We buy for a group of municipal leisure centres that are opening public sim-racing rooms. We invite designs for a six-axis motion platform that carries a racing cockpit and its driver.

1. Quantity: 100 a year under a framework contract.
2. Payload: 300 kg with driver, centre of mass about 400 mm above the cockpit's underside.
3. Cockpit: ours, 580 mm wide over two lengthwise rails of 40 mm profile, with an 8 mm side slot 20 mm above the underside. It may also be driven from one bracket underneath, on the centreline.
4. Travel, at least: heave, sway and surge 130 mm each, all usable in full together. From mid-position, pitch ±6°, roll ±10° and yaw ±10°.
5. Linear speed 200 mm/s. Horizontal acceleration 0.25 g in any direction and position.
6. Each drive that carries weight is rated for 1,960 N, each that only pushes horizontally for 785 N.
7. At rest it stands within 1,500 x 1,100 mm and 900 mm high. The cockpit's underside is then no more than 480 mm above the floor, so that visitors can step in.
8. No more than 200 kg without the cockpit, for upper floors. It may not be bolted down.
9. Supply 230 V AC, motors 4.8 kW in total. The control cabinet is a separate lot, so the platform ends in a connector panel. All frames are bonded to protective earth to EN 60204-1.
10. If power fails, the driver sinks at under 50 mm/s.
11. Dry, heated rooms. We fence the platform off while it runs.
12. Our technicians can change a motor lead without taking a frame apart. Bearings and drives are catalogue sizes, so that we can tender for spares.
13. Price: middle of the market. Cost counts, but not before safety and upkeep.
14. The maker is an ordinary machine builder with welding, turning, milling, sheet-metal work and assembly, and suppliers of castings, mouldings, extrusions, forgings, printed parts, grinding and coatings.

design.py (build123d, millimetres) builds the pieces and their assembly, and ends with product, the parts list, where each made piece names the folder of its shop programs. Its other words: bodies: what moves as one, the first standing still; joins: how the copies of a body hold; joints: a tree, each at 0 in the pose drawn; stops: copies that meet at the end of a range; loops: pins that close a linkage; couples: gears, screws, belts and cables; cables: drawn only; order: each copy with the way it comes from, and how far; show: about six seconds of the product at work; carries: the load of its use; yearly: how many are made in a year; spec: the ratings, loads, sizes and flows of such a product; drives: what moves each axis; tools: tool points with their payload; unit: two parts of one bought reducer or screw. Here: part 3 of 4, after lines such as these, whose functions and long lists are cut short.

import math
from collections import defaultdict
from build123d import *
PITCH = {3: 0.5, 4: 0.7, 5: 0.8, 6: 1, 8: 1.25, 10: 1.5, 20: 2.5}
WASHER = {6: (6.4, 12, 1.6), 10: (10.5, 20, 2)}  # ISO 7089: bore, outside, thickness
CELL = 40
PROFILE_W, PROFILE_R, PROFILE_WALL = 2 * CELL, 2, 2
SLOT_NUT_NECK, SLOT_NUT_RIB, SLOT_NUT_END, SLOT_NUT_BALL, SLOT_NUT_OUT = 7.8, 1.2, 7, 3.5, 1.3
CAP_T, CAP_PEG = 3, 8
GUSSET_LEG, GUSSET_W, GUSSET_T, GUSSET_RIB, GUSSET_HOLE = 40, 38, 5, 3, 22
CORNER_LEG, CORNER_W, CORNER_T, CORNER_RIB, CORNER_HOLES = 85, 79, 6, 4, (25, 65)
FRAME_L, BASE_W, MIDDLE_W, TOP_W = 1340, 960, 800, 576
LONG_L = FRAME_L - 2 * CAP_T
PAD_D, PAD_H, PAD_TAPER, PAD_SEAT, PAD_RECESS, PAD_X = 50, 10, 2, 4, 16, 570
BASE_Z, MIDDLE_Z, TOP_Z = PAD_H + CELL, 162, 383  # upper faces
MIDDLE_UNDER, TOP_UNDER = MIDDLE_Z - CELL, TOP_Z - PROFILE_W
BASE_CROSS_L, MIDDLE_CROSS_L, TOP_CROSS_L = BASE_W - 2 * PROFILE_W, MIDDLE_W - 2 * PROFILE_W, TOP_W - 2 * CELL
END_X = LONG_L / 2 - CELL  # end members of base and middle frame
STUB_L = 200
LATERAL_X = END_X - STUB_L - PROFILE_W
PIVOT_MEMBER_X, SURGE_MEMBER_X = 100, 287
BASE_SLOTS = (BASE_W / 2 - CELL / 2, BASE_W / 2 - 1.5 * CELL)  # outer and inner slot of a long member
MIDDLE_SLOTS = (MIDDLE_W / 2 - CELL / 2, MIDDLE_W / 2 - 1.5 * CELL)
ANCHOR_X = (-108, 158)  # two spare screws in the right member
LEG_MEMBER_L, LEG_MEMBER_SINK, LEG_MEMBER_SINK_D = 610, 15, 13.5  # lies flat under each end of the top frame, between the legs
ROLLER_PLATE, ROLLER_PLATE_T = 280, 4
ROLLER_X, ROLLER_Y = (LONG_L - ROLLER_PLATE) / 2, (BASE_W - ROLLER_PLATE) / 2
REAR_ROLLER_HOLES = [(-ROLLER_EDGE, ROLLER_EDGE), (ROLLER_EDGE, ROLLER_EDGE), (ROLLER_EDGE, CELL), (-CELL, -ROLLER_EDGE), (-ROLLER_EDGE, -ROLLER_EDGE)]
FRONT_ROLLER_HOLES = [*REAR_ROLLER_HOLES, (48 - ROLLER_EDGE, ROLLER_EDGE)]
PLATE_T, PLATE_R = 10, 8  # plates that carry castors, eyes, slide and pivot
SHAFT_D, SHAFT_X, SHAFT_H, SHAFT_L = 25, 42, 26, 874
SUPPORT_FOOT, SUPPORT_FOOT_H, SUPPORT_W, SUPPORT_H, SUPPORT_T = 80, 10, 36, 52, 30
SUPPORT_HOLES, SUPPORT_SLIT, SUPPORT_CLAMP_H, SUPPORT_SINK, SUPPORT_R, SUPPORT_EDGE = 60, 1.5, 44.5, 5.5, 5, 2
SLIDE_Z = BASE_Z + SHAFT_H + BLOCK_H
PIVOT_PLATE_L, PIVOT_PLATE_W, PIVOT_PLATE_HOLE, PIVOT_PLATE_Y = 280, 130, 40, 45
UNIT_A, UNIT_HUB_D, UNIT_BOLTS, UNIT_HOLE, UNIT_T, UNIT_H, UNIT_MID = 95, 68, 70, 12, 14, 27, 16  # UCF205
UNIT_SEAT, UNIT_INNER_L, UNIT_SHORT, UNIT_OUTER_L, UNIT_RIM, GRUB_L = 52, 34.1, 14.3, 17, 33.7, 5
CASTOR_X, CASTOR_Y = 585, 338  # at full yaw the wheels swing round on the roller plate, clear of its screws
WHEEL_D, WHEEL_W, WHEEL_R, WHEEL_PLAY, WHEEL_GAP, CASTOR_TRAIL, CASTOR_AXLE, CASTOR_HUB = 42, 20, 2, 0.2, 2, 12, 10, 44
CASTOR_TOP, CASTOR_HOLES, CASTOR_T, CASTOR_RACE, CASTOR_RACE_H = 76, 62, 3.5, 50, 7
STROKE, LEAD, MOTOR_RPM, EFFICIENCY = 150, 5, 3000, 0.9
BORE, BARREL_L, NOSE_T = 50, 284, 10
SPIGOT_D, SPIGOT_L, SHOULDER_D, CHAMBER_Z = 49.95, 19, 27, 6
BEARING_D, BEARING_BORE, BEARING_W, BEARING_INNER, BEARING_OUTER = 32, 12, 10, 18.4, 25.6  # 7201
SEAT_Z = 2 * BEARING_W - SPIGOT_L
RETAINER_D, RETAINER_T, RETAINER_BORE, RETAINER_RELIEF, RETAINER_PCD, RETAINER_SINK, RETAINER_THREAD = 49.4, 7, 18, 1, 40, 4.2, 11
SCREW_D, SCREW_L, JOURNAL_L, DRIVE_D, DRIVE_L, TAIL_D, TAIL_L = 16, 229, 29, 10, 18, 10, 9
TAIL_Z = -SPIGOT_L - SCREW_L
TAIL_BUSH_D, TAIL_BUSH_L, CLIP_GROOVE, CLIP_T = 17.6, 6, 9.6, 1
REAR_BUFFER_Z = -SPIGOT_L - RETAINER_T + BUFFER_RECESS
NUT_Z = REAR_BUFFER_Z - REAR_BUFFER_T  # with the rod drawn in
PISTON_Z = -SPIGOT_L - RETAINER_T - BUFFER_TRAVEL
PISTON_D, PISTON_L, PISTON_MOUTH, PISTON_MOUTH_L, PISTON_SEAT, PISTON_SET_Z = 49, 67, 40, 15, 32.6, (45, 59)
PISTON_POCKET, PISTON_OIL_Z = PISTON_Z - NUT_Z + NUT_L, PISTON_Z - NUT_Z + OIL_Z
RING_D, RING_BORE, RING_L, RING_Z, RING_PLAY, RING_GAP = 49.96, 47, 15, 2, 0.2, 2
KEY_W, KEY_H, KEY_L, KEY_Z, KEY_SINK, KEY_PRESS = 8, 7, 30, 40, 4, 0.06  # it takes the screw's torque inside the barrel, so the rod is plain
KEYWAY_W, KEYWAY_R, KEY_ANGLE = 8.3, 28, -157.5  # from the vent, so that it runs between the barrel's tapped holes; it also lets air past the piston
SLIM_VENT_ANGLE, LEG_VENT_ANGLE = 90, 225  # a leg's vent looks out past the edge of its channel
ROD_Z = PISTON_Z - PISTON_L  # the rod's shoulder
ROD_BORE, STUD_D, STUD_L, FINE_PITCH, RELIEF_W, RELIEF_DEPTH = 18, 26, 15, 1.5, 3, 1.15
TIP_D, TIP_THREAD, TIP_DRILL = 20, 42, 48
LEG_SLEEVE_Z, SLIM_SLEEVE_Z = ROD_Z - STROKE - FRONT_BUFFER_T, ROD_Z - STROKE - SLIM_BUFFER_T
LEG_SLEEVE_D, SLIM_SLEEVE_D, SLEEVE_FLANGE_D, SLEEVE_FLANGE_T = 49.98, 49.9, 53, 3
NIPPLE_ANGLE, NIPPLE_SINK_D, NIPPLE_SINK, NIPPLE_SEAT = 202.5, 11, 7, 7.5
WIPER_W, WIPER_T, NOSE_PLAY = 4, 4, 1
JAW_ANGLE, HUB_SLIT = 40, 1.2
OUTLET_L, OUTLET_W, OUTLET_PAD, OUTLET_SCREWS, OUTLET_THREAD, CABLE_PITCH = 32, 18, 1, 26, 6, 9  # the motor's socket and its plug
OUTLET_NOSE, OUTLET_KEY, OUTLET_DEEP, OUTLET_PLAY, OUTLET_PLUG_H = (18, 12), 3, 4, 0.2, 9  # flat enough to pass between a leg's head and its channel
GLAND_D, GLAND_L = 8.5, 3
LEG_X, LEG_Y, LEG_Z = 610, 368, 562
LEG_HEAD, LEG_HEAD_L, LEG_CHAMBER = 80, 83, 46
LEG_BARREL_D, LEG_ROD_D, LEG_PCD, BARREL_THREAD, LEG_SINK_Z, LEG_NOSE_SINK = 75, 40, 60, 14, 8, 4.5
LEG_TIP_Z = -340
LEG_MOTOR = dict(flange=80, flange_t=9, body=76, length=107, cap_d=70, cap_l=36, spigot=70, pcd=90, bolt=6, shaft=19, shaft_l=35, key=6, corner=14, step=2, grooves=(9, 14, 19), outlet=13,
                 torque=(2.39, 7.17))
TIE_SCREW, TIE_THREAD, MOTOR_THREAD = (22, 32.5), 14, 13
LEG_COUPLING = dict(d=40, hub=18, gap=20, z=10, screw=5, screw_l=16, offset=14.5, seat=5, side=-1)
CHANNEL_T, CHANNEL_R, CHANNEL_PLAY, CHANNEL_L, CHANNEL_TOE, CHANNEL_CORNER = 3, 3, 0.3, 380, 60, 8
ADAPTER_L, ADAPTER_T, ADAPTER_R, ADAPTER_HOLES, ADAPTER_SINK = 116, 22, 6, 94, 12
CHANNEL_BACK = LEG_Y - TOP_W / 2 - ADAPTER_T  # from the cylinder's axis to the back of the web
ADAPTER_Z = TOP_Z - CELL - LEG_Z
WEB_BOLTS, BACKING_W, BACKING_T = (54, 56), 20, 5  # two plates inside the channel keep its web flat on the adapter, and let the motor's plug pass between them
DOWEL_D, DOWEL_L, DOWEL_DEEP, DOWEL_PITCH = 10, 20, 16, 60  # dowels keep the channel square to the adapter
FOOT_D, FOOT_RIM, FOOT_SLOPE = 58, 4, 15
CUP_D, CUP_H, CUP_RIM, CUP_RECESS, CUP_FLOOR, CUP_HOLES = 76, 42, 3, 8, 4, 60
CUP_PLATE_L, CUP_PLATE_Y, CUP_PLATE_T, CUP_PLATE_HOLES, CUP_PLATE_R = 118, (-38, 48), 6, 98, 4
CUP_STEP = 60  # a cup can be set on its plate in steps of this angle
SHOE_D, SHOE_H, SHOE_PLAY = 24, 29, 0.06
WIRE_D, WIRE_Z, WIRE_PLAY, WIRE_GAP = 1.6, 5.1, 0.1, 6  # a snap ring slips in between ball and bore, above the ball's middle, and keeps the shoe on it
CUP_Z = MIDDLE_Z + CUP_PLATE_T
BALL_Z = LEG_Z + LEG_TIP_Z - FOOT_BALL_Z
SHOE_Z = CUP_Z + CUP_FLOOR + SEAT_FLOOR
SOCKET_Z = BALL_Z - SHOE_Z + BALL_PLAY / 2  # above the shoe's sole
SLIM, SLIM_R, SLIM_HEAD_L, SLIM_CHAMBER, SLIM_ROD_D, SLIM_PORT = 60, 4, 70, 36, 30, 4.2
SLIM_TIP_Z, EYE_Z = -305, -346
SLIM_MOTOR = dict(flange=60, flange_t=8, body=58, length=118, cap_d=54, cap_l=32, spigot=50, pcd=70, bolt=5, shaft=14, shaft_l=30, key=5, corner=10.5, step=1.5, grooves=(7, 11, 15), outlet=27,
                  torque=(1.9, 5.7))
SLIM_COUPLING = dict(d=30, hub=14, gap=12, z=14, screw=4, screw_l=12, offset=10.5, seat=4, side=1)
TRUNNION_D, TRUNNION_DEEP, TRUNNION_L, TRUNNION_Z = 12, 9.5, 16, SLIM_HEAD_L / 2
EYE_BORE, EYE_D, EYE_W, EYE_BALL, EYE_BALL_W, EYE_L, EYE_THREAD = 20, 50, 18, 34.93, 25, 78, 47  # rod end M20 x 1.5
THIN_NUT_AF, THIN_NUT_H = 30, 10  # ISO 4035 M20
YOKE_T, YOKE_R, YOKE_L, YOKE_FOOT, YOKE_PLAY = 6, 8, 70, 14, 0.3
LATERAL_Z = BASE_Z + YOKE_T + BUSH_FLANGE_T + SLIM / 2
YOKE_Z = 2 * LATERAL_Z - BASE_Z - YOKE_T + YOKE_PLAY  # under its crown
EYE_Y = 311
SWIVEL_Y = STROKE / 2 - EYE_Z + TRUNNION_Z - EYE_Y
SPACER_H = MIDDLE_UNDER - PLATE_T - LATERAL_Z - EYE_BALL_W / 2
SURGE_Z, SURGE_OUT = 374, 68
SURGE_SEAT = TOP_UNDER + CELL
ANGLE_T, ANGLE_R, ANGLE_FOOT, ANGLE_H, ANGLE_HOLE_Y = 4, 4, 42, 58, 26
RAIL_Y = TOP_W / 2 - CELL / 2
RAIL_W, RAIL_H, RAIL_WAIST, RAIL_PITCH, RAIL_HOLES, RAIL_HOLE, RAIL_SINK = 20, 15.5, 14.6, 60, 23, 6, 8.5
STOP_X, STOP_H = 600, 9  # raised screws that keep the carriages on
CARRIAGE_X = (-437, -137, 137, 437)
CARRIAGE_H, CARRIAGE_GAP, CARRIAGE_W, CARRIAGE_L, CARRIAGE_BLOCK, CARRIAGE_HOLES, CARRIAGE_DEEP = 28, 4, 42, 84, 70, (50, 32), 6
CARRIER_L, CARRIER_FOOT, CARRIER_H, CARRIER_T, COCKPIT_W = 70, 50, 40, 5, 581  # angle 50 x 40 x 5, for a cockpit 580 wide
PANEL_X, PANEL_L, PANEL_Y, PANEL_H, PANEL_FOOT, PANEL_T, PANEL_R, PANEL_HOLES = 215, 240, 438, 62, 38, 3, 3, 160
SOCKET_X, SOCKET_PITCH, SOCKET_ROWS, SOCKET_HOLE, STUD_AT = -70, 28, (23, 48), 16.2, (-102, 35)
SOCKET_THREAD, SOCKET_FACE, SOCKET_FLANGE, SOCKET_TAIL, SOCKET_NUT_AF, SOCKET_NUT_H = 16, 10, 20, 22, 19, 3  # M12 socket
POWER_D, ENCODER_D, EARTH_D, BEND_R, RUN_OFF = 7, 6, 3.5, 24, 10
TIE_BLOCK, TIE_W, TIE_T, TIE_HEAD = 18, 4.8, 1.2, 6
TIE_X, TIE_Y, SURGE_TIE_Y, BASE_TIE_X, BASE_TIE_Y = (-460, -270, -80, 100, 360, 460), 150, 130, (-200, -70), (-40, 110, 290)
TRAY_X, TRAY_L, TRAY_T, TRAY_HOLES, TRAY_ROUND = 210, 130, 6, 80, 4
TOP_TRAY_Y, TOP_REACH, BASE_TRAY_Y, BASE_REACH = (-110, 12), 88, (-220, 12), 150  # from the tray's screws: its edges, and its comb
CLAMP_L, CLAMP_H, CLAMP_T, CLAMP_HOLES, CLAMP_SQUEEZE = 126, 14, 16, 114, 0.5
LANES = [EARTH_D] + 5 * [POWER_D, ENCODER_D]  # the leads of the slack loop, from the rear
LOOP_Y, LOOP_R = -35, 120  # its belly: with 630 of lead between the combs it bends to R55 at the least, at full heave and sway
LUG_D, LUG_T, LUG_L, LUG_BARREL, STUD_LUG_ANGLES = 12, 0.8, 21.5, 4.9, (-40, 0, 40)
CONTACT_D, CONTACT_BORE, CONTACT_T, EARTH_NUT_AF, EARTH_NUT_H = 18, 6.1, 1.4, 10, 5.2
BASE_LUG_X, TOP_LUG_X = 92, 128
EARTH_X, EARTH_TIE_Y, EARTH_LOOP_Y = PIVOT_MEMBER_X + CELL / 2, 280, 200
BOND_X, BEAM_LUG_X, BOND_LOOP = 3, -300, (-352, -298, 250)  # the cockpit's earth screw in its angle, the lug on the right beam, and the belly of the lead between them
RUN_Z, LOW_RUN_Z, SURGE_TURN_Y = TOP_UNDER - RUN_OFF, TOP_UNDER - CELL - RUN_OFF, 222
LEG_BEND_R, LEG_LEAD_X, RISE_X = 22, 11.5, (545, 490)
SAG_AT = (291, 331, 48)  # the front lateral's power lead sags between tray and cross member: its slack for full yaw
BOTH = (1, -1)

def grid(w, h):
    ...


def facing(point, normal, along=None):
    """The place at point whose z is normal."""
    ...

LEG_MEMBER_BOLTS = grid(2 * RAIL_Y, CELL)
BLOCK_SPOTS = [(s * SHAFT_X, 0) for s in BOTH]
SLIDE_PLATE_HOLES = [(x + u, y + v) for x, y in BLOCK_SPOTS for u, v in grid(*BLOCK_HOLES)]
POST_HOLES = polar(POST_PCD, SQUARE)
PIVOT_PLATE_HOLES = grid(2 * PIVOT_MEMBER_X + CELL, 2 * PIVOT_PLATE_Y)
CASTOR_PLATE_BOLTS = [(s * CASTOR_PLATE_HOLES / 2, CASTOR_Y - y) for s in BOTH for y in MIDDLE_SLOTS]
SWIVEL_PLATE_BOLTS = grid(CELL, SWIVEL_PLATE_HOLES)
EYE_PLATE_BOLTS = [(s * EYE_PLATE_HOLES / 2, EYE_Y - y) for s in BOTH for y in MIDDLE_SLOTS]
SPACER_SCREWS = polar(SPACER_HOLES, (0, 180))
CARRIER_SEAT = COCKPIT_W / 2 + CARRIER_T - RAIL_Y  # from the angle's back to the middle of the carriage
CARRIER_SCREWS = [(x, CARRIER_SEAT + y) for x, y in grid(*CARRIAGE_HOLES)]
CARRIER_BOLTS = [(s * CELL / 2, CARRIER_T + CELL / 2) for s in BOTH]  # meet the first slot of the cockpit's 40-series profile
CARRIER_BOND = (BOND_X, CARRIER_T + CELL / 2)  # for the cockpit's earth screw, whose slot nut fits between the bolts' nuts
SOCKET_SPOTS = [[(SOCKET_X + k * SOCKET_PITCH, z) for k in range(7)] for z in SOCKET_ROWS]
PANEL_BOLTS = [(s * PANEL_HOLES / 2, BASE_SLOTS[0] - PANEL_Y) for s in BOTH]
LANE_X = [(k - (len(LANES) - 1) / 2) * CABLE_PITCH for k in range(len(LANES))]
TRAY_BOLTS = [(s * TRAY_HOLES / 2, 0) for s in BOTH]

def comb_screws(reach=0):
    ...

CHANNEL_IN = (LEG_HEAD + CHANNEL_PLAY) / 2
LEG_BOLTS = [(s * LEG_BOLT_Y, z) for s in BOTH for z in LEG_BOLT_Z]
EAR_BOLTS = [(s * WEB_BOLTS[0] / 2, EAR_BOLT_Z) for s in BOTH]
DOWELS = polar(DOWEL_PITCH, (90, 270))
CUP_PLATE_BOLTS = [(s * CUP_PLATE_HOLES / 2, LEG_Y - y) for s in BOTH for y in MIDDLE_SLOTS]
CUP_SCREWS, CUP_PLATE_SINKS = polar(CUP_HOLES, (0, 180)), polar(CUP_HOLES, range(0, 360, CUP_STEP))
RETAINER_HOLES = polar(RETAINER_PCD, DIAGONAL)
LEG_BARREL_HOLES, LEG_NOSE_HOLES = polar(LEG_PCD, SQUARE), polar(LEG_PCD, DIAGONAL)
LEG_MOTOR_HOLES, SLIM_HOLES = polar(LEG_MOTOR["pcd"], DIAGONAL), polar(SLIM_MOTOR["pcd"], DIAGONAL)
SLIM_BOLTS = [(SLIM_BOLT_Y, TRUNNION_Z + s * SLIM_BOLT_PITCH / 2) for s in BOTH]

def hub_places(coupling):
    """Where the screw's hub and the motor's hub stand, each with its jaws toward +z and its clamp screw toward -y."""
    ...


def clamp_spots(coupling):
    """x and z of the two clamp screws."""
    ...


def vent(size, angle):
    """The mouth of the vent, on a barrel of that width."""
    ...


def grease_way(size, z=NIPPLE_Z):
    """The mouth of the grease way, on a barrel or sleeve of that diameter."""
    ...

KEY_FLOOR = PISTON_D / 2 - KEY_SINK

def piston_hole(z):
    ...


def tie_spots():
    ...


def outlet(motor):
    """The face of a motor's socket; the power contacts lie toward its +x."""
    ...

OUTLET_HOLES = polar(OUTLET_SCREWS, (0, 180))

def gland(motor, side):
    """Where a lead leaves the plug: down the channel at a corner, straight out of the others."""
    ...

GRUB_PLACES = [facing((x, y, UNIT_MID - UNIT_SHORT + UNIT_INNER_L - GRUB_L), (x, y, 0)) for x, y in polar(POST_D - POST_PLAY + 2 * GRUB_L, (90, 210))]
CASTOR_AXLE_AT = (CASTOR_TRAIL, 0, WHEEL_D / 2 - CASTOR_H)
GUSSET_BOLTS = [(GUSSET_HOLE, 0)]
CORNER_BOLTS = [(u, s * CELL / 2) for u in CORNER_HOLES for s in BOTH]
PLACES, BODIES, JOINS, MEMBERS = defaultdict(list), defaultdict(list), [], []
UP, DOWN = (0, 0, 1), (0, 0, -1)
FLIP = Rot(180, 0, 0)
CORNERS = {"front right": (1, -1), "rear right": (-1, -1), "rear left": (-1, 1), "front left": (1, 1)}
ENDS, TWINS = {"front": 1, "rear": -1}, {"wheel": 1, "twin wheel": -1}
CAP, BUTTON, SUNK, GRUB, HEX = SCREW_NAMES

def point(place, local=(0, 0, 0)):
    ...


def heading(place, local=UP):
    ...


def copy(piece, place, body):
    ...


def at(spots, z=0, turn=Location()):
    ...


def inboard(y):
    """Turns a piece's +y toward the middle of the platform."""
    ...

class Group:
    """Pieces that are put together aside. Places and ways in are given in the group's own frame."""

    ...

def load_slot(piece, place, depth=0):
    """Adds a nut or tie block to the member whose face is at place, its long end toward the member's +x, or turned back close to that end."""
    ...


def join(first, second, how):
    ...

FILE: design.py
def brace(group, corners, piece="Gusset", leg=GUSSET_LEG, bolts=GUSSET_BOLTS, t=GUSSET_T, bright=False, later=None):
    """Brackets in inside corners, each given as its point and the signs of its legs along x and y. later: a list that takes the seats of the x legs' screws instead."""
    places = [facing(p, (0, 0, sx * sy), (sx, 0, 0)) for p, sx, sy in corners]
    group.put(piece, *places)
    on_x = [place * facing((u, 0, z), (0, 1, 0)) for place in places for u, z in bolts]
    on_y = [place * facing((0, u, z), (1, 0, 0)) for place in places for u, z in bolts]
    (on_y if later is None else later).extend(on_x)
    bracket_screws(group, on_y, leg, t, bright)


def bracket_screws(group, seats, leg=GUSSET_LEG, t=GUSSET_T, bright=False):
    group.bolt(BUTTON, 8, 16, t, seats, bright=bright, travel=leg + t, then=[(0, 0, 100)])


def earth_point(group, lug):
    """A lug on a member, over a washer that bridges the slot and bites through the anodising."""
    seat = lug * Pos(0, 0, -CONTACT_T)
    group.along_z("Contact washer", [seat], 20)
    group.along_z("Earth lug", [lug], 20)
    group.bolt(BUTTON, 6, 12, CONTACT_T + LUG_T, [seat])


def cap_ends(group, members):
    for bar in members:
        ends = [bar.frame * facing((s * LONG_L / 2, 0, 0), (s, 0, 0), (0, 1, 0)) for s in BOTH]
        join(group.along_z("End cap", ends, 2 * CAP_PEG), bar.bar, "press")


def cable_tray(group, piece, place):
    group.along_z(piece, [place], 50)
    group.bolt(SUNK, 5, 16, TRAY_T, [place * spot for spot in at(TRAY_BOLTS)])


def cable_clamp(group, piece, place, reach, body=None):
    """A comb holds one end of the slack loop; it goes on when the leads are laid."""
    group.along_z(piece, [place * Pos(0, -reach, TRAY_T)], 30, body)
    group.screw(CAP, 5, 20, [place * spot for spot in at(comb_screws(reach), TRAY_T + CLAMP_H)], body=body)


# ---------------------------------------------------------------- a cylinder
CYLINDERS = {}
# Three troughs hold the top frame, and the fourth foot is free. The front troughs point forward and outboard, so that both front rods share a surge
# alike: at 0.35 g each takes 770 N, and no rod more than 950 N from any side. The rear troughs point to the rear
SEATS = {"front right": "Trough seat", "rear right": "Trough seat", "rear left": "Sliding seat", "front left": "Trough seat"}
TROUGH_ANGLES = {"front right": -CUP_STEP, "rear right": 180, "rear left": 180, "front left": CUP_STEP}


def seat_body(name):
    return f"{name} seat" if SEATS[name] == "Sliding seat" else "middle frame"


def cup_plate_frame(name):
    sx, sy = CORNERS[name]
    return Pos(sx * LEG_X, sy * LEG_Y, MIDDLE_Z) * inboard(sy)


def cup_frame(name):
    sx, sy = CORNERS[name]
    return Pos(sx * LEG_X, sy * LEG_Y, CUP_Z) * Rot(0, 0, TROUGH_ANGLES[name])


def shoe_and_cup(leg, name):
    """On the bench: the keeper goes over the shoe, the seat slides on from the side, and cup and plate close it in."""
    cup, plate = leg.frame.inverse() * cup_frame(name), leg.frame.inverse() * cup_plate_frame(name)
    sole = Pos(0, 0, SHOE_Z - LEG_Z)
    shoe, = leg.put("Shoe", sole, way=DOWN, travel=40, body=f"{name} shoe")
    wire = copy("Snap ring", leg.frame * sole * Pos(0, 0, SOCKET_Z + WIRE_Z), f"{name} shoe")
    join(leg.step([wire], UP, SHOE_H - SOCKET_Z - WIRE_Z + WIRE_D, then=[heading(leg.frame, (-FOOT_D, 0, 0))]), shoe, "snap")
    leg.put("Keeper", cup * Pos(0, 0, CUP_H - CUP_RECESS), way=DOWN, travel=CUP_H, body="middle frame")
    leg.put(SEATS[name], cup * Pos(0, 0, CUP_FLOOR), way=heading(cup, (-1, 0, 0)), travel=CUP_D, body=seat_body(name))
    leg.put("Cup", cup, way=DOWN, body="middle frame")
    leg.put("Cup plate", plate, way=DOWN, body="middle frame")
    leg.screw(SUNK, 5, 45, [cup * place for place in at(CUP_SCREWS, -CUP_PLATE_T, FLIP)], body="middle frame")

def cylinder(name, frame, body, out):
    """One servo cylinder, its rod out by so much. body carries the barrel; screw and rod are bodies of their own."""
    leg = name in CORNERS
    kind, motor, coupling, length = ("Leg", LEG_MOTOR, LEG_COUPLING, LEG_HEAD_L) if leg else ("Slim", SLIM_MOTOR, SLIM_COUPLING, SLIM_HEAD_L)
    size, angle, buffer, sleeve_z = (LEG_BARREL_D, LEG_VENT_ANGLE, "Front buffer", LEG_SLEEVE_Z) if leg else (SLIM, SLIM_VENT_ANGLE, "Slim front buffer", SLIM_SLEEVE_Z)
    spins, slides = f"{name} screw", f"{name} rod"
    unit = Group(f"{name} cylinder", body, frame)

    head, = unit.put(f"{kind} head")
    if not leg:
        join(unit.along_z("Trunnion pin", [facing((s * (SLIM / 2 - TRUNNION_DEEP), 0, TRUNNION_Z), (s, 0, 0)) for s in BOTH], 30), head, "press")
    for z in (SEAT_Z - BEARING_W, -SPIGOT_L):
        unit.unit(Pos(0, 0, z), ("Bearing outer ring", body), ("Bearing inner ring", spins), way=DOWN, travel=40)
    retainer, = unit.put("Retainer", Pos(0, 0, -SPIGOT_L), way=DOWN, travel=30)
    unit.screw(CAP, 4, 12, at(RETAINER_HOLES, RETAINER_SINK - RETAINER_T - SPIGOT_L, FLIP))
    rear, = unit.put("Rear buffer", Pos(0, 0, REAR_BUFFER_Z), way=DOWN, travel=30)
    join([rear], retainer, "glue")

    ram = unit.aside(f"{name} ram", Pos(0, 0, -out), slides)
    screw = copy("Ball screw", frame * Pos(0, 0, -SPIGOT_L), spins)
    ball_nut = copy("Ball nut", ram.frame * Pos(0, 0, NUT_Z), slides)
    ram.step([screw, ball_nut], heading(frame), 100)
    ram.put("Tail bush", Pos(0, 0, TAIL_Z + out), way=DOWN, travel=30, body=spins)
    join(ram.put("Circlip", Pos(0, 0, TAIL_Z - TAIL_BUSH_L + out), way=DOWN, travel=20, body=spins), screw, "snap")
    keyed = Pos(0, 0, PISTON_Z) * Rot(0, 0, angle + KEY_ANGLE)
    guide = ram.aside(f"{name} piston", keyed)
    piston, = guide.put("Piston")
    join(guide.put("Piston ring", Pos(0, 0, -RING_Z - RING_PLAY / 2), travel=30), piston, "snap")
    join(guide.along_z("Piston key", [facing((KEY_FLOOR, 0, -KEY_Z), (1, 0, 0), UP)], 20), piston, "press")
    ram.take(guide, way=DOWN, travel=SCREW_L + TAIL_L)
    ram.put(f"{kind} rod", Pos(0, 0, ROD_Z), way=DOWN, travel=SCREW_L)
    ram.screw(GRUB, 5, 10, [keyed * piston_hole(z) * Pos(0, 0, (STUD_D - PISTON_D) / 2 + 10) for z in PISTON_SET_Z])
    front, = ram.put(buffer, Pos(0, 0, ROD_Z), way=DOWN, travel=BARREL_L)
    join([front], piston, "glue")
    unit.take(ram, way=DOWN)
    unit.put("Lock nut", Pos(0, 0, SEAT_Z), body=spins)

    unit.put(f"{kind} barrel", way=DOWN, travel=BARREL_L + STROKE)
    if leg:
        unit.screw(CAP, 5, 20, at(LEG_BARREL_HOLES, LEG_SINK_Z), travel=LEG_HEAD_L + 20)
    sleeve_, = unit.put(f"{kind} sleeve", Pos(0, 0, sleeve_z), way=DOWN, travel=STROKE)
    unit.along_z("Breather", [vent(size, angle)], 20)
    gland = unit.aside(f"{name} nose", Pos(0, 0, -BARREL_L))
    nose, = gland.put(f"{kind} nose")
    join(gland.put(f"{kind} wiper", Pos(0, 0, -SLEEVE_FLANGE_T), travel=20), nose, "press")
    unit.take(gland, way=DOWN, travel=STROKE)
    if leg:
        unit.along_z("Grease nipple", [grease_way(LEG_BARREL_D - 2 * NIPPLE_SEAT)], 30)
        unit.screw(CAP, 4, 16, at(LEG_NOSE_HOLES, LEG_NOSE_SINK - NOSE_T - BARREL_L, FLIP))
        unit.put("Foot", Pos(0, 0, LEG_TIP_Z - out), way=DOWN, travel=40, body=slides)
        shoe_and_cup(unit, name)
    else:
        unit.screw(BUTTON, 5, 20, at(SLIM_HOLES, -NOSE_T - BARREL_L, FLIP))
        end = unit.aside(f"{name} eye", Pos(0, 0, -out), slides)
        end.unit(Pos(0, 0, EYE_Z), ("Eye", slides), ("Eye ball", slides if name == "surge" else "middle frame"))
        end.put("Jam nut", Pos(0, 0, SLIM_TIP_Z - THIN_NUT_H))
        unit.take(end, way=DOWN)

    lower, upper = hub_places(coupling)
    clamp = facing((-coupling["offset"], -coupling["seat"], coupling["hub"] / 2), (0, -1, 0))
    pinch = dict(standard=CAP, d=coupling["screw"], length=coupling["screw_l"], travel=motor["flange"] / 2 + coupling["screw_l"], body=spins)
    join(unit.put(f"{kind} screw hub", lower, body=spins), screw, "clamp")
    unit.screw(places=[lower * clamp], **pinch)
    unit.put(f"{kind} spider", lower * Pos(0, 0, coupling["hub"]), body=spins)
    drive = unit.aside(f"{name} motor")
    case, rotor = drive.unit(Pos(0, 0, length), (f"{kind} motor case", body), (f"{kind} motor rotor", spins))
    join(drive.put(f"{kind} motor hub", upper, way=DOWN, travel=40, body=spins), rotor, "clamp")
    if leg:
        drive.screw(CAP, 4, 12, at(tie_spots(), length + motor["length"]), bright=True)
    else:
        drive.screw(places=[upper * clamp], **pinch)
    unit.take(drive)
    if leg:
        unit.screw_on_washer(6, 20, at(LEG_MOTOR_HOLES, length + motor["flange_t"]))
        unit.screw(places=[upper * clamp], **pinch)
    else:
        unit.screw(CAP, 5, 90, at(SLIM_HOLES, length + motor["flange_t"]))
    side = coupling["side"]
    plugs = [facing((x, side * motor["flange"] / 2, z), (0, side, 0)) for x, z in clamp_spots(coupling)[:2 if leg else 1]]
    join(unit.along_z("Plug", plugs, 20), head, "press")

    CYLINDERS[name] = dict(frame=frame, body=body, out=out, motor=motor, length=length, by=[case, rotor], unit=[screw, ball_nut], rear=[ball_nut, rear], front=[front, sleeve_])
    return unit


def motor_socket_of(name):
    unit = CYLINDERS[name]
    return unit["frame"] * Pos(0, 0, unit["length"]) * outlet(unit["motor"])


def plug_in(group, name):
    """A motor's lead set is one finished piece: a plug, two leads and two inlets. It goes in and comes out whole, with only ties and combs opened:
    a corner's plug passes behind head and barrel, between the backing plates and between the nose's ears."""
    socket, body = motor_socket_of(name), CYLINDERS[name]["body"]
    if name in CORNERS:
        down = CHANNEL_L + LEG_MOTOR["outlet"] + OUTLET_W / 2 + RUN_OFF / 2
        group.along_z("Leg motor plug", [socket], OUTLET_DEEP - OUTLET_PLAY / 2, body, then=[(0, 0, -down), (CORNERS[name][0] * 100, 0, 0)])
    else:
        group.along_z("Slim motor plug", [socket], 20, body)
    group.screw(CAP, 3, 14, [socket * place for place in at(OUTLET_HOLES, OUTLET_PLUG_H)], body=body)


def lateral_frame(s):
    return facing((s * LATERAL_X, s * (SWIVEL_Y - TRUNNION_Z), LATERAL_Z), (0, s, 0), DOWN)


# ---------------------------------------------------------------- base, cross slide and lateral cylinders
def build_base():
    base, z, inner = Group("base", "base"), BASE_Z - CELL / 2, BASE_CROSS_L / 2
    across = Rot(0, 0, 90)
    longs = [base.member("Long member", LONG_L, Pos(0, s * (inner + CELL), z)) for s in BOTH]
    base.take(longs[0])
    stub_x, stub_y = END_X - CELL - STUB_L / 2, ROLLER_Y - ROLLER_PLATE / 2 + CELL
    for name, sx in ENDS.items():
        ladder = base.aside(f"{name} end of the base")
        ladder.take(base.member("Base cross member", BASE_CROSS_L, Pos(sx * LATERAL_X, 0, z) * across))
        ladder.take(*[base.member("Stub member", STUB_L, Pos(sx * stub_x, sy * stub_y, z)) for sy in BOTH])
        ladder.take(base.member("Base cross member", BASE_CROSS_L, Pos(sx * END_X, 0, z) * across))
        brace(ladder, [((sx * stub_x + u * STUB_L / 2, sy * (stub_y + CELL), z), -u, sy) for u in BOTH for sy in BOTH])
        base.take(ladder)
    base.take(longs[1])
    brace(base, [((sx * (x - CELL), sy * inner, z), -sx, -sy) for x in (LATERAL_X, END_X) for sx, sy in CORNERS.values()])
    cap_ends(base, longs)

    pads = [(x, s * BASE_SLOTS[1]) for x in (-PAD_X, 0, PAD_X) for s in BOTH]
    base.put("Floor pad", *at(pads), way=DOWN, travel=30)
    base.bolt(BUTTON, 8, 14, PAD_SEAT, at(pads, PAD_H, FLIP))
    for sx, sy in CORNERS.values():
        piece, holes = ("Front roller plate", FRONT_ROLLER_HOLES) if sx > 0 else ("Rear roller plate", REAR_ROLLER_HOLES)
        base.put(piece, facing((sx * ROLLER_X, sy * ROLLER_Y, BASE_Z + ROLLER_PLATE_T / 2), (0, 0, sx * sy), (sx, 0, 0)))
        base.bolt(BUTTON, 8, 14, ROLLER_PLATE_T, at([(sx * (ROLLER_X + x), sy * (ROLLER_Y + y)) for x, y in holes], BASE_Z))
    base.bolt(BUTTON, 8, 10, 0, at([(x, -BASE_SLOTS[0]) for x in ANCHOR_X], BASE_Z))

    slide = base.aside("cross slide", body="slider")
    slide.put("Slide plate", Pos(0, 0, SLIDE_Z))
    slide.put("Pivot post", Pos(0, 0, SLIDE_Z + PLATE_T))
    slide.screw(SUNK, 6, 20, at(POST_HOLES, SLIDE_Z, FLIP))
    slide.put("Bush block", *at(BLOCK_SPOTS, SLIDE_Z), way=DOWN)
    slide.screw(BUTTON, 8, 20, at(SLIDE_PLATE_HOLES, SLIDE_Z + PLATE_T))
    shafts = slide.put("Guide shaft", *[Pos(s * SHAFT_X, 0, BASE_Z + SHAFT_H) * Rot(90, 0, 0) for s in BOTH], way=(0, 1, 0), travel=SHAFT_L, body="base")
    supports = []
    for sy in BOTH:
        pair = [Pos(s * SHAFT_X, sy * BASE_SLOTS[1], BASE_Z) * Rot(0, 0, 90 - 90 * s) for s in BOTH]
        JOINS.extend([support, shaft, "clamp"] for support, shaft in zip(slide.put("Shaft support", *pair, way=(0, sy, 0), body="base"), shafts))
        supports += pair
    base.take(slide)
    base.bolt(CAP, 8, 20, SUPPORT_FOOT_H, [place * Pos(s * SUPPORT_HOLES / 2, 0, 0) for place in supports for s in BOTH])
    base.screw(CAP, 5, 25, [place * facing((SUPPORT_W / 2 - SUPPORT_SINK, 0, SUPPORT_CLAMP_H), (1, 0, 0)) for place in supports])

    for name, s in ENDS.items():
        pivot = Pos(s * LATERAL_X, s * SWIVEL_Y, 0)
        foot = base.aside(f"{name} swivel plate", pivot)
        plate, = foot.put("Swivel plate", Pos(0, 0, BASE_Z))
        join(foot.put("Trunnion bush", Pos(0, 0, BASE_Z + YOKE_T), travel=20), plate, "press")
        base.take(foot)
        base.bolt(SUNK, 6, 16, YOKE_T, [pivot * place for place in at(SWIVEL_PLATE_BOLTS, BASE_Z)])
        lateral, seat = cylinder(f"{name} lateral", lateral_frame(s), f"{name} lateral", STROKE / 2), lateral_frame(s).inverse() * eye_frame(s)
        lateral.along_z("Eye spacer", [seat], 30, body="middle frame")
        lateral.screw(HEX, 20, 45, [seat * Pos(0, 0, -SPACER_H - EYE_BALL_W) * FLIP], body="middle frame")
        base.take(lateral)
        top = base.aside(f"{name} yoke", pivot)
        yoke, = top.put("Swivel yoke", Pos(0, 0, YOKE_Z))
        join(top.put("Trunnion bush", Pos(0, 0, YOKE_Z) * FLIP, way=DOWN, travel=20), yoke, "press")
        base.take(top, travel=150)
        base.bolt(BUTTON, 8, 16, YOKE_T, [pivot * facing((u * PROFILE_W / 2, v * CELL / 2, z), (u, 0, 0)) for u in BOTH for v in BOTH])
        plug_in(base, f"{name} lateral")

    cable_tray(base, "Base cable tray", BASE_TRAY)
    panel = base.aside("socket panel", PANEL)
    panel.put("Socket panel")
    for place in STUD_LUGS:
        panel.along_z("Earth lug", [place], 20)
    panel.screw(BUTTON, 6, 20, [STUD * Pos(0, 0, len(STUD_LUGS) * LUG_T)])
    terminal = STUD * Pos(0, 0, -PANEL_T) * FLIP
    for piece, height in (("Earth nut", 0), ("Washer M6", EARTH_NUT_H), ("Earth nut", EARTH_NUT_H + WASHER[6][2])):
        panel.along_z(piece, [terminal * Pos(0, 0, height)], 30)
    base.take(panel)
    base.bolt(BUTTON, 8, 14, PANEL_T, [panel.frame * place for place in at(PANEL_BOLTS)])
    earth_point(base, BASE_LUG)
    for y in BASE_TIE_Y:
        load_slot("Cable tie", facing((CELL - LATERAL_X, y, z), (1, 0, 0)))
    for x in BASE_TIE_X:
        load_slot("Cable tie", facing((x, inner, z), (0, -1, 0)))
    return base


PANEL = Pos(PANEL_X, PANEL_Y, BASE_Z)
STUD = facing((STUD_AT[0], 0, STUD_AT[1]), (0, -1, 0), DOWN)
STUD_LUGS = [STUD * Pos(0, 0, k * LUG_T) * Rot(0, 0, angle) for k, angle in enumerate(STUD_LUG_ANGLES)]
BASE_LUG = facing((BASE_LUG_X, BASE_CROSS_L / 2 - CONTACT_T, BASE_Z - CELL / 2), (0, -1, 0), UP)
MIDDLE_LUG = facing((EARTH_X, MIDDLE_SLOTS[1], MIDDLE_UNDER - CONTACT_T), DOWN, (0, -1, 0))
TOP_LUG = facing((TOP_LUG_X, RAIL_Y, TOP_UNDER - CONTACT_T), DOWN, (0, -1, 0))
BEAM_LUG = facing((BEAM_LUG_X, -RAIL_Y - CELL / 2 - CONTACT_T, TOP_Z - CELL / 2), (0, -1, 0), DOWN)
COCKPIT_LUG = facing((CARRIAGE_X[0] + CARRIER_BOND[0], -RAIL_Y - CARRIER_SEAT - CONTACT_T, TOP_Z + CARRIAGE_H + CARRIER_BOND[1]), (0, -1, 0), DOWN)
BASE_TRAY, TOP_TRAY = Pos(TRAY_X, BASE_SLOTS[1], BASE_Z), facing((TRAY_X, RAIL_Y, TOP_UNDER), DOWN, (-1, 0, 0))


# ---------------------------------------------------------------- middle frame
def build_middle_frame():
    frame, z, inner = Group("middle frame", "middle frame"), MIDDLE_Z - CELL / 2, MIDDLE_CROSS_L / 2
    longs = [frame.member("Long member", LONG_L, Pos(0, s * (inner + CELL), z)) for s in BOTH]
    frame.take(longs[0])
    seats = []
    for x, sides in ((PIVOT_MEMBER_X, BOTH), (END_X, (-1,))):
        for name, sx in ENDS.items():  # each member gets its gussets on the bench, where a key reaches their screws
            rung = frame.aside(f"{name} {'end' if x == END_X else 'pivot'} member")
            rung.take(frame.member("Middle cross member", MIDDLE_CROSS_L, Pos(sx * x, 0, z) * Rot(0, 0, 90)))
            brace(rung, [((sx * (x + u * CELL), sy * inner, z), sx * u, -sy) for u in sides for sy in BOTH], later=seats)
            frame.take(rung)
    frame.take(longs[1])
    bracket_screws(frame, seats)
    cap_ends(frame, longs)
    frame.put("Pivot plate", Pos(0, 0, MIDDLE_Z))
    frame.bolt(CAP, 8, 20, PLATE_T, at(PIVOT_PLATE_HOLES, MIDDLE_Z))
    pivot_bearing(frame, LOWER_PIVOT)
    for name, (sx, sy) in CORNERS.items():
        under = Pos(sx * CASTOR_X, sy * CASTOR_Y, MIDDLE_UNDER - PLATE_T)
        frame.put("Castor plate", under * inboard(sy), way=DOWN)
        frame.bolt(BUTTON, 8, 20, PLATE_T, [under * inboard(sy) * place for place in at(CASTOR_PLATE_BOLTS, PLATE_T, FLIP)])
        castor = castor_frame(sx, sy)
        wheels = [copy("Castor wheel", castor * wheel_place(s), f"{name} {wheel}") for wheel, s in TWINS.items()]
        frame.step([copy("Castor top", castor, frame.body), copy("Castor fork", castor, f"{name} fork"), *wheels], list(DOWN), 100)
        frame.screw(BUTTON, 6, 12, [under * place for place in at(grid(CASTOR_HOLES, CASTOR_HOLES), -CASTOR_T, FLIP)])
    for s in ENDS.values():
        frame.put("Eye plate", eye_frame(s), way=DOWN)
        frame.bolt(BUTTON, 8, 20, PLATE_T, [eye_frame(s) * place for place in at(EYE_PLATE_BOLTS, PLATE_T, FLIP)])
    earth_point(frame, MIDDLE_LUG)
    load_slot("Cable tie", facing((EARTH_X, EARTH_TIE_Y, MIDDLE_UNDER), DOWN))  # pulled tight on the thin earth lead, drawn at the common size
    return frame


# Two bearings keep the post upright. The upper one goes on when the frame stands on its castors, and so finds its own place
PIVOT, LOWER_PIVOT = Pos(0, 0, MIDDLE_Z + PLATE_T) * Rot(0, 0, 45), Pos(0, 0, MIDDLE_Z) * FLIP


def pivot_bearing(group, place):
    group.unit(place, ("Pivot housing", group.body), ("Pivot outer ring", group.body), ("Pivot inner ring", "slider"), way=heading(place))
    group.screw_on_washer(10, 25, [place * lug for lug in at(grid(UNIT_BOLTS, UNIT_BOLTS), UNIT_T)])


def castor_frame(sx, sy):
    return Pos(sx * CASTOR_X, sy * CASTOR_Y, MIDDLE_UNDER - PLATE_T) * Rot(0, 0, -90 * sy)


def wheel_place(side):
    return Pos(0, side * (CASTOR_HUB + WHEEL_GAP) / 4, 0) * facing(CASTOR_AXLE_AT, (0, 1, 0))


def eye_frame(s):
    return Pos(s * LATERAL_X, -s * EYE_Y, MIDDLE_UNDER - PLATE_T) * inboard(-s)


# ---------------------------------------------------------------- top frame, surge stage and corner cylinders
SURGE_FRAME = facing((SURGE_MEMBER_X - TRUNNION_Z, 0, SURGE_Z), (1, 0, 0), (0, -1, 0))
TOP_END_X = LONG_L / 2 - CELL / 2


def leg_frame(sx, sy):
    return Pos(sx * LEG_X, sy * LEG_Y, LEG_Z) * inboard(sy)


def build_top_frame():
    frame, z, inner = Group("top frame", "top frame"), TOP_Z - CELL, TOP_CROSS_L / 2
    across, on_edge = Rot(0, 0, 90), Rot(90, 0, 0)
    longs = [frame.member("Long member", LONG_L, Pos(0, s * RAIL_Y, z) * on_edge) for s in BOTH]
    ends = [frame.member("Top cross member", TOP_CROSS_L, Pos(s * TOP_END_X, 0, z) * across * on_edge) for s in BOTH]
    frame.take(longs[0], *ends, frame.member("Top cross member", TOP_CROSS_L, Pos(SURGE_MEMBER_X, 0, z - CELL / 2) * across), longs[1])
    brace(frame, [((sx * (TOP_END_X - CELL / 2), sy * inner, z), -sx, -sy) for sx, sy in CORNERS.values()], "Corner bracket", CORNER_LEG, CORNER_BOLTS, CORNER_T, bright=True)
    brace(frame, [((SURGE_MEMBER_X + sx * CELL, sy * inner, z - CELL / 2), sx, -sy) for sx, sy in CORNERS.values()])
    cap_ends(frame, longs)

    frame.put("Rail", *[Pos(0, s * RAIL_Y, TOP_Z) for s in BOTH])
    holes = [((k - (RAIL_HOLES - 1) / 2) * RAIL_PITCH, s * RAIL_Y) for k in range(RAIL_HOLES) for s in BOTH]
    stops = [hole for hole in holes if abs(hole[0]) == STOP_X]
    frame.bolt(CAP, 5, 16, RAIL_H - RAIL_SINK, at([hole for hole in holes if hole not in stops], TOP_Z), bright=True)
    spots = [(x, s * RAIL_Y) for x in CARRIAGE_X for s in BOTH]
    frame.put("Carriage", *at(spots, TOP_Z), way=(1, 0, 0), travel=FRAME_L, body="surge rod")
    frame.put("Stop sleeve", *at(stops, TOP_Z + RAIL_H - RAIL_SINK + STOP_H))
    frame.bolt(CAP, 5, 25, RAIL_H - RAIL_SINK + STOP_H, at(stops, TOP_Z))
    angles = [Pos(x, y, TOP_Z + CARRIAGE_H) * inboard(y) * Pos(0, -CARRIER_SEAT, 0) for x, y in spots]
    frame.put("Cockpit angle", *angles, body="surge rod")
    frame.screw(SUNK, 5, 10, [angle * place for angle in angles for place in at(CARRIER_SCREWS, CARRIER_T)], body="surge rod")
    bolts = [angle * facing((x, 0, h), (0, -1, 0), (math.copysign(1, x), 0, 0)) for angle in angles for x, h in CARRIER_BOLTS]
    frame.screw(BUTTON, 8, 16, bolts, body="surge rod")
    for s in BOTH:
        frame.put("Slot nut M8", *[place * Pos(0, 0, -CARRIER_T - SLOT_NUT_RIB) for place in bolts if s * place.position.Y > 0], way=(0, -s, 0), travel=20, body="surge rod")
    frame.along_z("Contact washer", [COCKPIT_LUG * Pos(0, 0, -CONTACT_T)], 20, "surge rod")
    frame.along_z("Earth lug", [COCKPIT_LUG], 20, "surge rod")
    frame.screw(BUTTON, 6, 16, [COCKPIT_LUG * Pos(0, 0, LUG_T)], body="surge rod")
    frame.put("Slot nut M6", COCKPIT_LUG * Pos(0, 0, -CONTACT_T - CARRIER_T - SLOT_NUT_RIB) * Rot(0, 0, -90), way=(0, 1, 0), travel=20, body="surge rod")

    surge = cylinder("surge", SURGE_FRAME, frame.body, SURGE_OUT)
    brackets = [Pos(SURGE_MEMBER_X, s * SLIM / 2, SURGE_SEAT) * inboard(-s) for s in BOTH]
    for s, place in zip(BOTH, brackets):
        surge.put("Surge bracket", SURGE_FRAME.inverse() * place, way=(-s, 0, 0), travel=30)
    surge.screw(BUTTON, 6, 12, [facing((s * (SLIM / 2 + ANGLE_T), y, h), (s, 0, 0)) for s in BOTH for y, h in SLIM_BOLTS])
    frame.take(surge)
    frame.bolt(BUTTON, 8, 14, ANGLE_T, [place * Pos(s * CELL / 2, ANGLE_HOLE_Y, 0) for place in brackets for s in BOTH])

    for name, (sx, sy) in CORNERS.items():
        leg = leg_frame(sx, sy)
        adapter = leg * facing((0, CHANNEL_BACK + ADAPTER_T, ADAPTER_Z), (0, -1, 0), (1, 0, 0))
        mount = frame.aside(f"{name} adapter", adapter)
        plate, = mount.put("Adapter plate")
        join(mount.put("Dowel", *at(DOWELS, ADAPTER_T - DOWEL_DEEP), travel=30), plate, "press")
        frame.take(mount, way=(0, sy, 0))
        frame.bolt(CAP, 8, 20, ADAPTER_T - ADAPTER_SINK, [adapter * place for place in at(grid(ADAPTER_HOLES, CELL))])
        frame.put("Corner channel", leg, way=(0, sy, 0))
        frame.put("Backing plate", *[adapter * Pos(s * WEB_BOLTS[0] / 2, 0, ADAPTER_T + CHANNEL_T) for s in BOTH], way=(0, sy, 0), travel=120)
        frame.screw(BUTTON, 8, 20, [adapter * place for place in at(grid(*WEB_BOLTS), ADAPTER_T + CHANNEL_T + BACKING_T)])
        frame.take(cylinder(name, leg, frame.body, 0), way=(0, sy, 0), travel=120)
        frame.screw(CAP, 8, 14, [leg * facing((s * (CHANNEL_IN + CHANNEL_T), y, h), (s, 0, 0)) for s in BOTH for y, h in LEG_BOLTS])
        frame.screw(BUTTON, 8, 14, [leg * facing((x, CHANNEL_BACK, h - BARREL_L), (0, 1, 0)) for x, h in EAR_BOLTS])
    for s in ENDS.values():
        under = Pos(s * LEG_X, 0, TOP_UNDER - CELL / 2) * across
        frame.take(frame.member("Leg member", LEG_MEMBER_L, under), way=DOWN)
        frame.bolt(CAP, 8, 35, CELL - LEG_MEMBER_SINK, [under * place for place in at(LEG_MEMBER_BOLTS, CELL / 2, FLIP)])

    for place in at([(x, RAIL_Y) for x in TIE_X], TOP_UNDER, FLIP):
        load_slot("Wide cable tie", place)
    for place in [*at(grid(2 * LEG_X - CELL, 2 * TIE_Y), TOP_UNDER - CELL, FLIP), Pos(SURGE_MEMBER_X + CELL / 2, SURGE_TIE_Y, TOP_UNDER) * FLIP]:
        load_slot("Cable tie", place)
    cable_tray(frame, "Cable tray", TOP_TRAY)
    earth_point(frame, TOP_LUG)
    earth_point(frame, BEAM_LUG)
    for name in (*CORNERS, "surge"):
        plug_in(frame, name)
    cable_clamp(frame, "Cable clamp", TOP_TRAY, TOP_REACH)
    return frame


def build_platform():
    platform = Group("platform", "middle frame")
    platform.take(build_base())
    platform.take(build_middle_frame(), travel=200)
    pivot_bearing(platform, PIVOT)
    platform.screw(GRUB, 6, GRUB_L, [PIVOT * place for place in GRUB_PLACES], body="slider")
    platform.screw(GRUB, 6, GRUB_L, [LOWER_PIVOT * GRUB_PLACES[0]], body="slider", travel=PIVOT_PLATE_W, then=[(0, 0, 150)])  # the one that faces along the open bay
    platform.screw(BUTTON, 8, 20, [eye_frame(s) * place for s in ENDS.values() for place in at(SPACER_SCREWS, PLATE_T)])
    platform.take(build_top_frame(), travel=200)
    platform.bolt(BUTTON, 8, 16, CUP_PLATE_T, [cup_plate_frame(name) * place for name in CORNERS for place in at(CUP_PLATE_BOLTS)])
    for piece, row in zip(("Power socket", "Encoder socket"), SOCKET_SPOTS):
        places = [PANEL * facing((x, 0, h), (0, 1, 0), (1, 0, 0)) for x, h in row]
        platform.put(piece, *places, way=(0, -1, 0), travel=30, body="base")
        platform.along_z("Socket nut", [place * Pos(0, 0, PANEL_T) for place in places], 20, body="base")
    cable_clamp(platform, "Base cable clamp", BASE_TRAY, BASE_REACH, "base")
    return platform


ORDER = build_platform().steps


# ================================================================ cables
def run(body, *corners, radius=BEND_R):
    """A cable's way on one body: straight runs through the corners, joined by bends."""
    spots = [Vector(*c) for c in corners]
    legs = [(b - a).normalized() for a, b in zip(spots, spots[1:])]
    way = [(spots[0], legs[0])]
    for corner, u, v in zip(spots[1:], legs, legs[1:]):
        reach = radius * math.tan(math.radians(u.get_angle(v)) / 2)
        way += [(corner - u * reach, u), (corner + v * reach, v)]
    way.append((spots[-1], legs[-1]))
    way = [way[0]] + [b for a, b in zip(way, way[1:]) if (b[0] - a[0]).length > 2]
    return [[body, [round(c, 2) for c in p], [round(c, 3) for c in d]] for p, d in way]


def cable(d, through, finish="black rubber"):
    return {"d": d, "finish": finish, "through": through}


def socket_tail(column, row):
    x, z = SOCKET_SPOTS[row][column]
    return [PANEL_X + x, PANEL_Y - SOCKET_TAIL, BASE_Z + z]

def loop(lane):
    """Through the upper comb, in a slack loop through the middle frame's open bay, and through the lower comb."""
    x, lift = TRAY_X + LANE_X[lane], TRAY_T + LANES[lane] / 2
    upper, lower = RAIL_Y - TOP_REACH, BASE_SLOTS[1] - BASE_REACH
    return (run("top frame", (x, upper + CLAMP_T / 2, TOP_UNDER - lift), (x, upper - CLAMP_T / 2, TOP_UNDER - lift))
            + [["middle frame", [x, LOOP_Y, BASE_Z + lift + LOOP_R], list(DOWN)]]
            + run("base", (x, LOOP_Y + LOOP_R, BASE_Z + lift), (x, lower + CLAMP_T, BASE_Z + lift)))


def drop(lane, on_top, radius=BEND_R):
    """A motor lead of the top frame goes on through its lane of the loop to its socket."""
    column, row = divmod(lane + 1, 2)
    start = run("top frame", *on_top, (TRAY_X + LANE_X[lane], SURGE_TURN_Y - BEND_R, RUN_Z), radius=radius)[:-1]
    return cable(LANES[lane], start + loop(lane) + [["base", socket_tail(column, row), [0, 1, 0]]])


def plug_mouth(name, side):
    """Where a lead leaves a motor's plug; side 1 is the power lead."""
    return point(motor_socket_of(name) * gland(CYLINDERS[name]["motor"], side), (0, 0, GLAND_L))


def leg_cable(name, offset):
    """Down the channel, out between the nose's ears, and under the leg member to the left beam; offset 1 is the outer lead."""
    sx, sy = CORNERS[name]
    start = plug_mouth(name, -offset * sx * sy)
    x, y = sx * (LEG_X + offset * LEG_LEAD_X), start[1]
    place = (1 + offset) // 2 if sy < 0 else 2 + (1 - offset) // 2  # among the four leads under the beam, from the inside
    lane, beam = 1 + place if sx < 0 else 8 - place, RAIL_Y + (place - 1.5) * CABLE_PITCH
    corner = beam - CABLE_PITCH
    way = [start, (start[0], y, LEG_Z + LEG_HEAD_L / 2), (x, y, LEG_Z), (x, y, LOW_RUN_Z)]
    if sy < 0:
        way += [(x, -RAIL_Y, LOW_RUN_Z), (sx * (LEG_X - (CELL - offset * CABLE_PITCH) / 2), -TIE_Y - BEND_R, LOW_RUN_Z)]
    way += [(way[-1][0], corner, LOW_RUN_Z), (sx * RISE_X[0], corner, LOW_RUN_Z), (sx * RISE_X[1], beam, RUN_Z), (TRAY_X + LANE_X[lane], beam, RUN_Z)]
    return drop(lane, way, LEG_BEND_R)


def surge_cable(offset):
    """Along the surge member, and round into the last two lanes."""
    x, y, z = plug_mouth("surge", offset)
    lane, held, turn = 9 + (1 - offset) // 2, SURGE_MEMBER_X + (CELL + offset * CABLE_PITCH) / 2, SURGE_TURN_Y + (2 + offset) * CABLE_PITCH / 2
    return drop(lane, [(x, y, z), (x, y, RUN_Z), (x, 2 * BEND_R, RUN_Z), (held, SURGE_TIE_Y - BEND_R, RUN_Z), (held, turn, RUN_Z), (TRAY_X + LANE_X[lane], turn, RUN_Z)],
                radius=3.25 * LANES[lane])


def lateral_cable(name, row):
    """The leads turn toward the panel in a free bow that allows for the swivel; the rear cylinder's then follow the inside of the base."""
    s, offset, body = ENDS[name], 2 * row - 1, f"{name} lateral"
    u, v, w = mouth = plug_mouth(body, -offset)
    reach = 4 * POWER_D + CABLE_PITCH * (s == offset)
    start = [[body, mouth, [-s, 0, 0]], [body, [u - s * reach, v + reach, w + row * CABLE_PITCH], [0, 1, 0]]]
    x, y, z = socket_tail(6 if s > 0 else 0, row)
    side, back, low = CELL + RUN_OFF - LATERAL_X, BASE_CROSS_L / 2 - RUN_OFF, BASE_Z - (CELL - offset * CABLE_PITCH) / 2
    if s > 0:
        way = [(x, y - RUN_OFF, z)]
        if not row:
            start += [[body, [u - reach, v + reach + BEND_R, w], [0, 1, 0]], ["base", list(SAG_AT), [0, 1, 0]]]
    else:
        way = [(side, BASE_TIE_Y[0] - TIE_BLOCK, low), (side, back - 2 * CELL, low), (side + 2 * CELL, back, low), (-CELL, back, low), (CELL, back - 2 * CELL, low), (x, back - 2 * CELL, z)]
    return cable(ENCODER_D if row else POWER_D, start + run("base", *way, (x, y, z)))


def earth_loop():
    """From the tie under the middle frame, in a bight that allows for sway and yaw."""
    held, low = MIDDLE_UNDER - RUN_OFF, BASE_Z + EARTH_D
    return (run("middle frame", (EARTH_X, EARTH_TIE_Y + TIE_BLOCK / 2, held), (EARTH_X, EARTH_TIE_Y - TIE_BLOCK / 2, held))
            + [["base", [EARTH_X, EARTH_LOOP_Y, (held + low) / 2], list(DOWN)], ["base", [EARTH_X, EARTH_TIE_Y, low], [0, 1, 0]]])


def earth_lead(body, lug, stud_lug, between):
    mouth, panel, bend = (LUG_L, 0, LUG_BARREL / 2), PANEL * stud_lug, 3 * EARTH_D
    end = [["base", point(panel, (LUG_L + bend, 0, LUG_BARREL / 2 + bend)), [0, 1, 0]], ["base", point(panel, mouth), heading(panel, (-1, 0, 0))]]
    return cable(EARTH_D, [[body, point(lug, mouth), heading(lug, (1, 0, 0))], *between, *end], "#3f5a22 plastic")


def cockpit_lead():
    """From the right beam to the cockpit, in a bight that allows for surge."""
    mouth = (LUG_L, 0, LUG_BARREL / 2)
    return cable(EARTH_D, [["top frame", point(BEAM_LUG, mouth), heading(BEAM_LUG, (1, 0, 0))], ["top frame", list(BOND_LOOP), [-1, 0, 0]],
                           ["surge rod", point(COCKPIT_LUG, mouth), heading(COCKPIT_LUG, (-1, 0, 0))]], "#3f5a22 plastic")


# ================================================================ axes
YAW = round(math.degrees(math.asin(STROKE / 2 / LATERAL_X)))
SWIVEL = round(YAW * EYE_Y / (SWIVEL_Y + EYE_Y - STROKE / 2))
TILT = round(math.degrees(math.atan(STROKE / 2 / LEG_Y)))
LIFT_RATING, PUSH_RATING = 1960, 785
DIAGONALS = [("front right", "rear left"), ("front left", "rear right")]


def joint(name, kind, on, moves, where, axis, **more):
    return {"name": name, "type": kind, "on": on, "moves": moves, "at": list(where), "axis": list(axis), **more}


def ball(name):
    sx, sy = CORNERS[name]
    return [sx * LEG_X, sy * LEG_Y, BALL_Z]


def axis_of(name):
    return f"{name} lift" if name in CORNERS else name if name == "surge" else f"{name} stroke"


def stroke_joint(name):
    frame, body, out, rod_ = CYLINDERS[name]["frame"], CYLINDERS[name]["body"], CYLINDERS[name]["out"], f"{name} rod"
    if name not in CORNERS:
        return joint(axis_of(name), "slide", body, rod_, point(frame), heading(frame, DOWN), range=[-out, STROKE - out])
    # The four feet stay in one plane: while one lift runs alone, its two neighbours stand at half stroke.
    after = {axis_of(other): STROKE / 2 for pair in DIAGONALS if name not in pair for other in pair}
    on, moves, way = (rod_, body, UP) if name == "front right" else (body, rod_, DOWN)
    return joint(axis_of(name), "slide", on, moves, point(frame), way, range=[0, STROKE], after=after)


def thrust(torque):
    return round(2 * math.pi * torque * EFFICIENCY / LEAD * 1000, -1)


def pose(heave=STROKE / 2, pitch=0, roll=0, sway=0, yaw=0, surge=0):
    """Each motion is given as the stroke that it takes."""
    lifts = {axis_of(name): heave + sx * pitch + sy * roll for name, (sx, sy) in CORNERS.items()}
    return {**lifts, **{axis_of(f"{name} lateral"): -s * sway - yaw for name, s in ENDS.items()}, "surge": surge}


def show(*poses, seconds=0.8):
    steps, last, castors = [], pose(), defaultdict(float)
    for now in poses:
        front, rear = (s * (last[axis] - now[axis]) for s, axis in zip(BOTH, ("front lateral stroke", "rear lateral stroke")))
        sway, turn = (front + rear) / 2, (front - rear) / 2 / LATERAL_X
        for name, (sx, sy) in CORNERS.items():
            along, across = -CASTOR_Y * turn, sy * (sway + sx * CASTOR_X * turn)
            if along or across:
                swing = math.degrees(math.atan2(-along, across)) - castors[f"{name} fork"]
                castors[f"{name} fork"] += round((swing + 180) % 360 - 180)
                for wheel in TWINS:
                    castors[f"{name} {wheel}"] -= sy * round(math.degrees(math.hypot(along, across) / (WHEEL_D / 2)))
        steps.append({"move": {**now, **castors}, "seconds": seconds})
        last = now
    return steps


# ================================================================ pieces
BLACK, ANODISED, BRIGHT, BLACKENED, MOTOR_GREY = "#101012 paint", "black anodised", "bright steel", "blackened steel", "#3a3a3c paint"
PROFILE, ALUMINIUM, STEEL, FREE_STEEL, ROD_STEEL, ACETAL, NBR = "aluminium 6063-T6", "aluminium 6061-T6", "mild steel S235", "free-cutting steel 11SMnPb30", "steel C45", "acetal (POM)", "rubber NBR"
STRONG_STEEL, BRONZE, NYLON = "structural steel S355", "phosphor bronze", "PA12"


def made(material, finish, *names, **more):
    return {name: {"folder": name.lower().replace(" ", "_").replace("-", "_"), "material": material, "finish": finish, **more} for name in names}


def bought(name, material, finish, grams, *threads, **more):
    return {"bought": name, "material": material, "finish": finish, "grams": grams, **({"threads": list(threads)} if threads else {}), **more}


def thread(d, start, end, pitch=None, male=False):
    return {"male": male, "d": d, "pitch": pitch or PITCH[d], "from": list(start), "to": list(end)}


def axial(d, start, end, pitch=None, male=False, spot=(0, 0)):
    return thread(d, (*spot, start), (*spot, end), pitch, male)


def rod_threads(tip_z):
    return [axial(STUD_D, RELIEF_W, STUD_L, FINE_PITCH, True), axial(TIP_D, tip_z - ROD_Z, tip_z - ROD_Z + TIP_THREAD, FINE_PITCH)]


def drive_pieces(kind, motor, coupling, watts, grams, hub_grams, rod_d):
    servo = f"AC servo motor {motor['flange']} mm, 230 V {watts} W, {motor['torque'][0]} N m at {MOTOR_RPM} rpm, 17-bit encoder, one keyed socket for power and encoder"
    jaw = f"jaw coupling {coupling['d']} x {2 * coupling['hub'] + coupling['gap']}, clamp hubs, bores {DRIVE_D} and {motor['shaft']}"
    x, z = -coupling["offset"], coupling["hub"] / 2
    pinch = thread(coupling["screw"], (x, HUB_SLIT / 2, z), (x, math.sqrt(coupling["d"] ** 2 / 4 - x * x), z))
    ties = [axial(4, motor["length"], motor["length"] - TIE_THREAD, spot=spot) for spot in tie_spots() if motor is LEG_MOTOR]
    ears = [thread(3, point(outlet(motor), (*spot, 0)), point(outlet(motor), (*spot, -OUTLET_THREAD))) for spot in OUTLET_HOLES]
    plug = f"keyed female servo plug, {'angled' if motor is LEG_MOTOR else 'straight'}, 3 + PE 16 A and 6 signal contacts, moulded on the lead set"
    return {f"{kind} motor case": bought(servo, "aluminium", MOTOR_GREY, grams[0], *ties, *ears), f"{kind} motor rotor": bought(servo, "steel", BRIGHT, grams[1]),
            f"{kind} motor plug": bought(plug, "PA6", "black plastic", 14),
            f"{kind} screw hub": bought(jaw, "aluminium", "aluminium", hub_grams[0], pinch), f"{kind} motor hub": bought(jaw, "aluminium", "aluminium", hub_grams[1], pinch),
            f"{kind} spider": bought(f"spider for jaw coupling {coupling['d']}, 98 Shore A", "TPU", "red plastic", hub_grams[2]),
            f"{kind} wiper": bought(f"rod wiper {rod_d} x {rod_d + 2 * WIPER_W} x {WIPER_T}, polyurethane", "TPU", "black rubber", 2)}


BALL_SCREW = f"ball screw and nut {SCREW_D} x {LEAD} (BSH1605, threaded nose), thread {SCREW_L} long, ends machined"
BEARING = f"angular contact ball bearing 7201, {BEARING_BORE} x {BEARING_D} x {BEARING_W}"
ROD_END = "spherical rod end SA20, stud M20 x 1.5, bore 20, PTFE lined, 42 kN"
FLANGE_UNIT = "four-bolt square flange bearing UCF205 for a 25 mm shaft"
CASTOR = f"low twin-wheel swivel castor for machines, top plate {CASTOR_TOP} x {CASTOR_TOP}, two wheels {WHEEL_D} x {WHEEL_W} of cast nylon on ball bearings, 400 kg"
PROFILE_RAIL = f"profile rail and carriages {RAIL_W}, low and long, {FRAME_L} long, 12 kN"
SOCKET_THREADS = axial(SOCKET_THREAD, 0, SOCKET_FACE, FINE_PITCH, True)

PIECES = {
    **made(PROFILE, ANODISED, "Long member", "Base cross member", "Stub member", "Middle cross member", "Top cross member", "Leg member", "Slim barrel", "Leg barrel"),
    **made(STEEL, BLACK, "Slide plate", "Pivot plate", "Castor plate", "Cup plate", "Eye plate", "Swivel plate", "Swivel yoke",
           "Surge bracket", "Cockpit angle", "Socket panel", "Cable tray", "Base cable tray", "Backing plate", "Keeper"),
    **made(STRONG_STEEL, BLACK, "Front roller plate", "Rear roller plate", "Corner channel"),
    **made(ALUMINIUM, ANODISED, "Shaft support", "Adapter plate", "Cup", "Leg head", "Slim head", "Leg nose", "Slim nose"),
    **made(ALUMINIUM, "aluminium", "Retainer"),
    **made(ALUMINIUM, "aluminium", "Piston", threads=[axial(STUD_D, -PISTON_L, -PISTON_POCKET, FINE_PITCH)]),
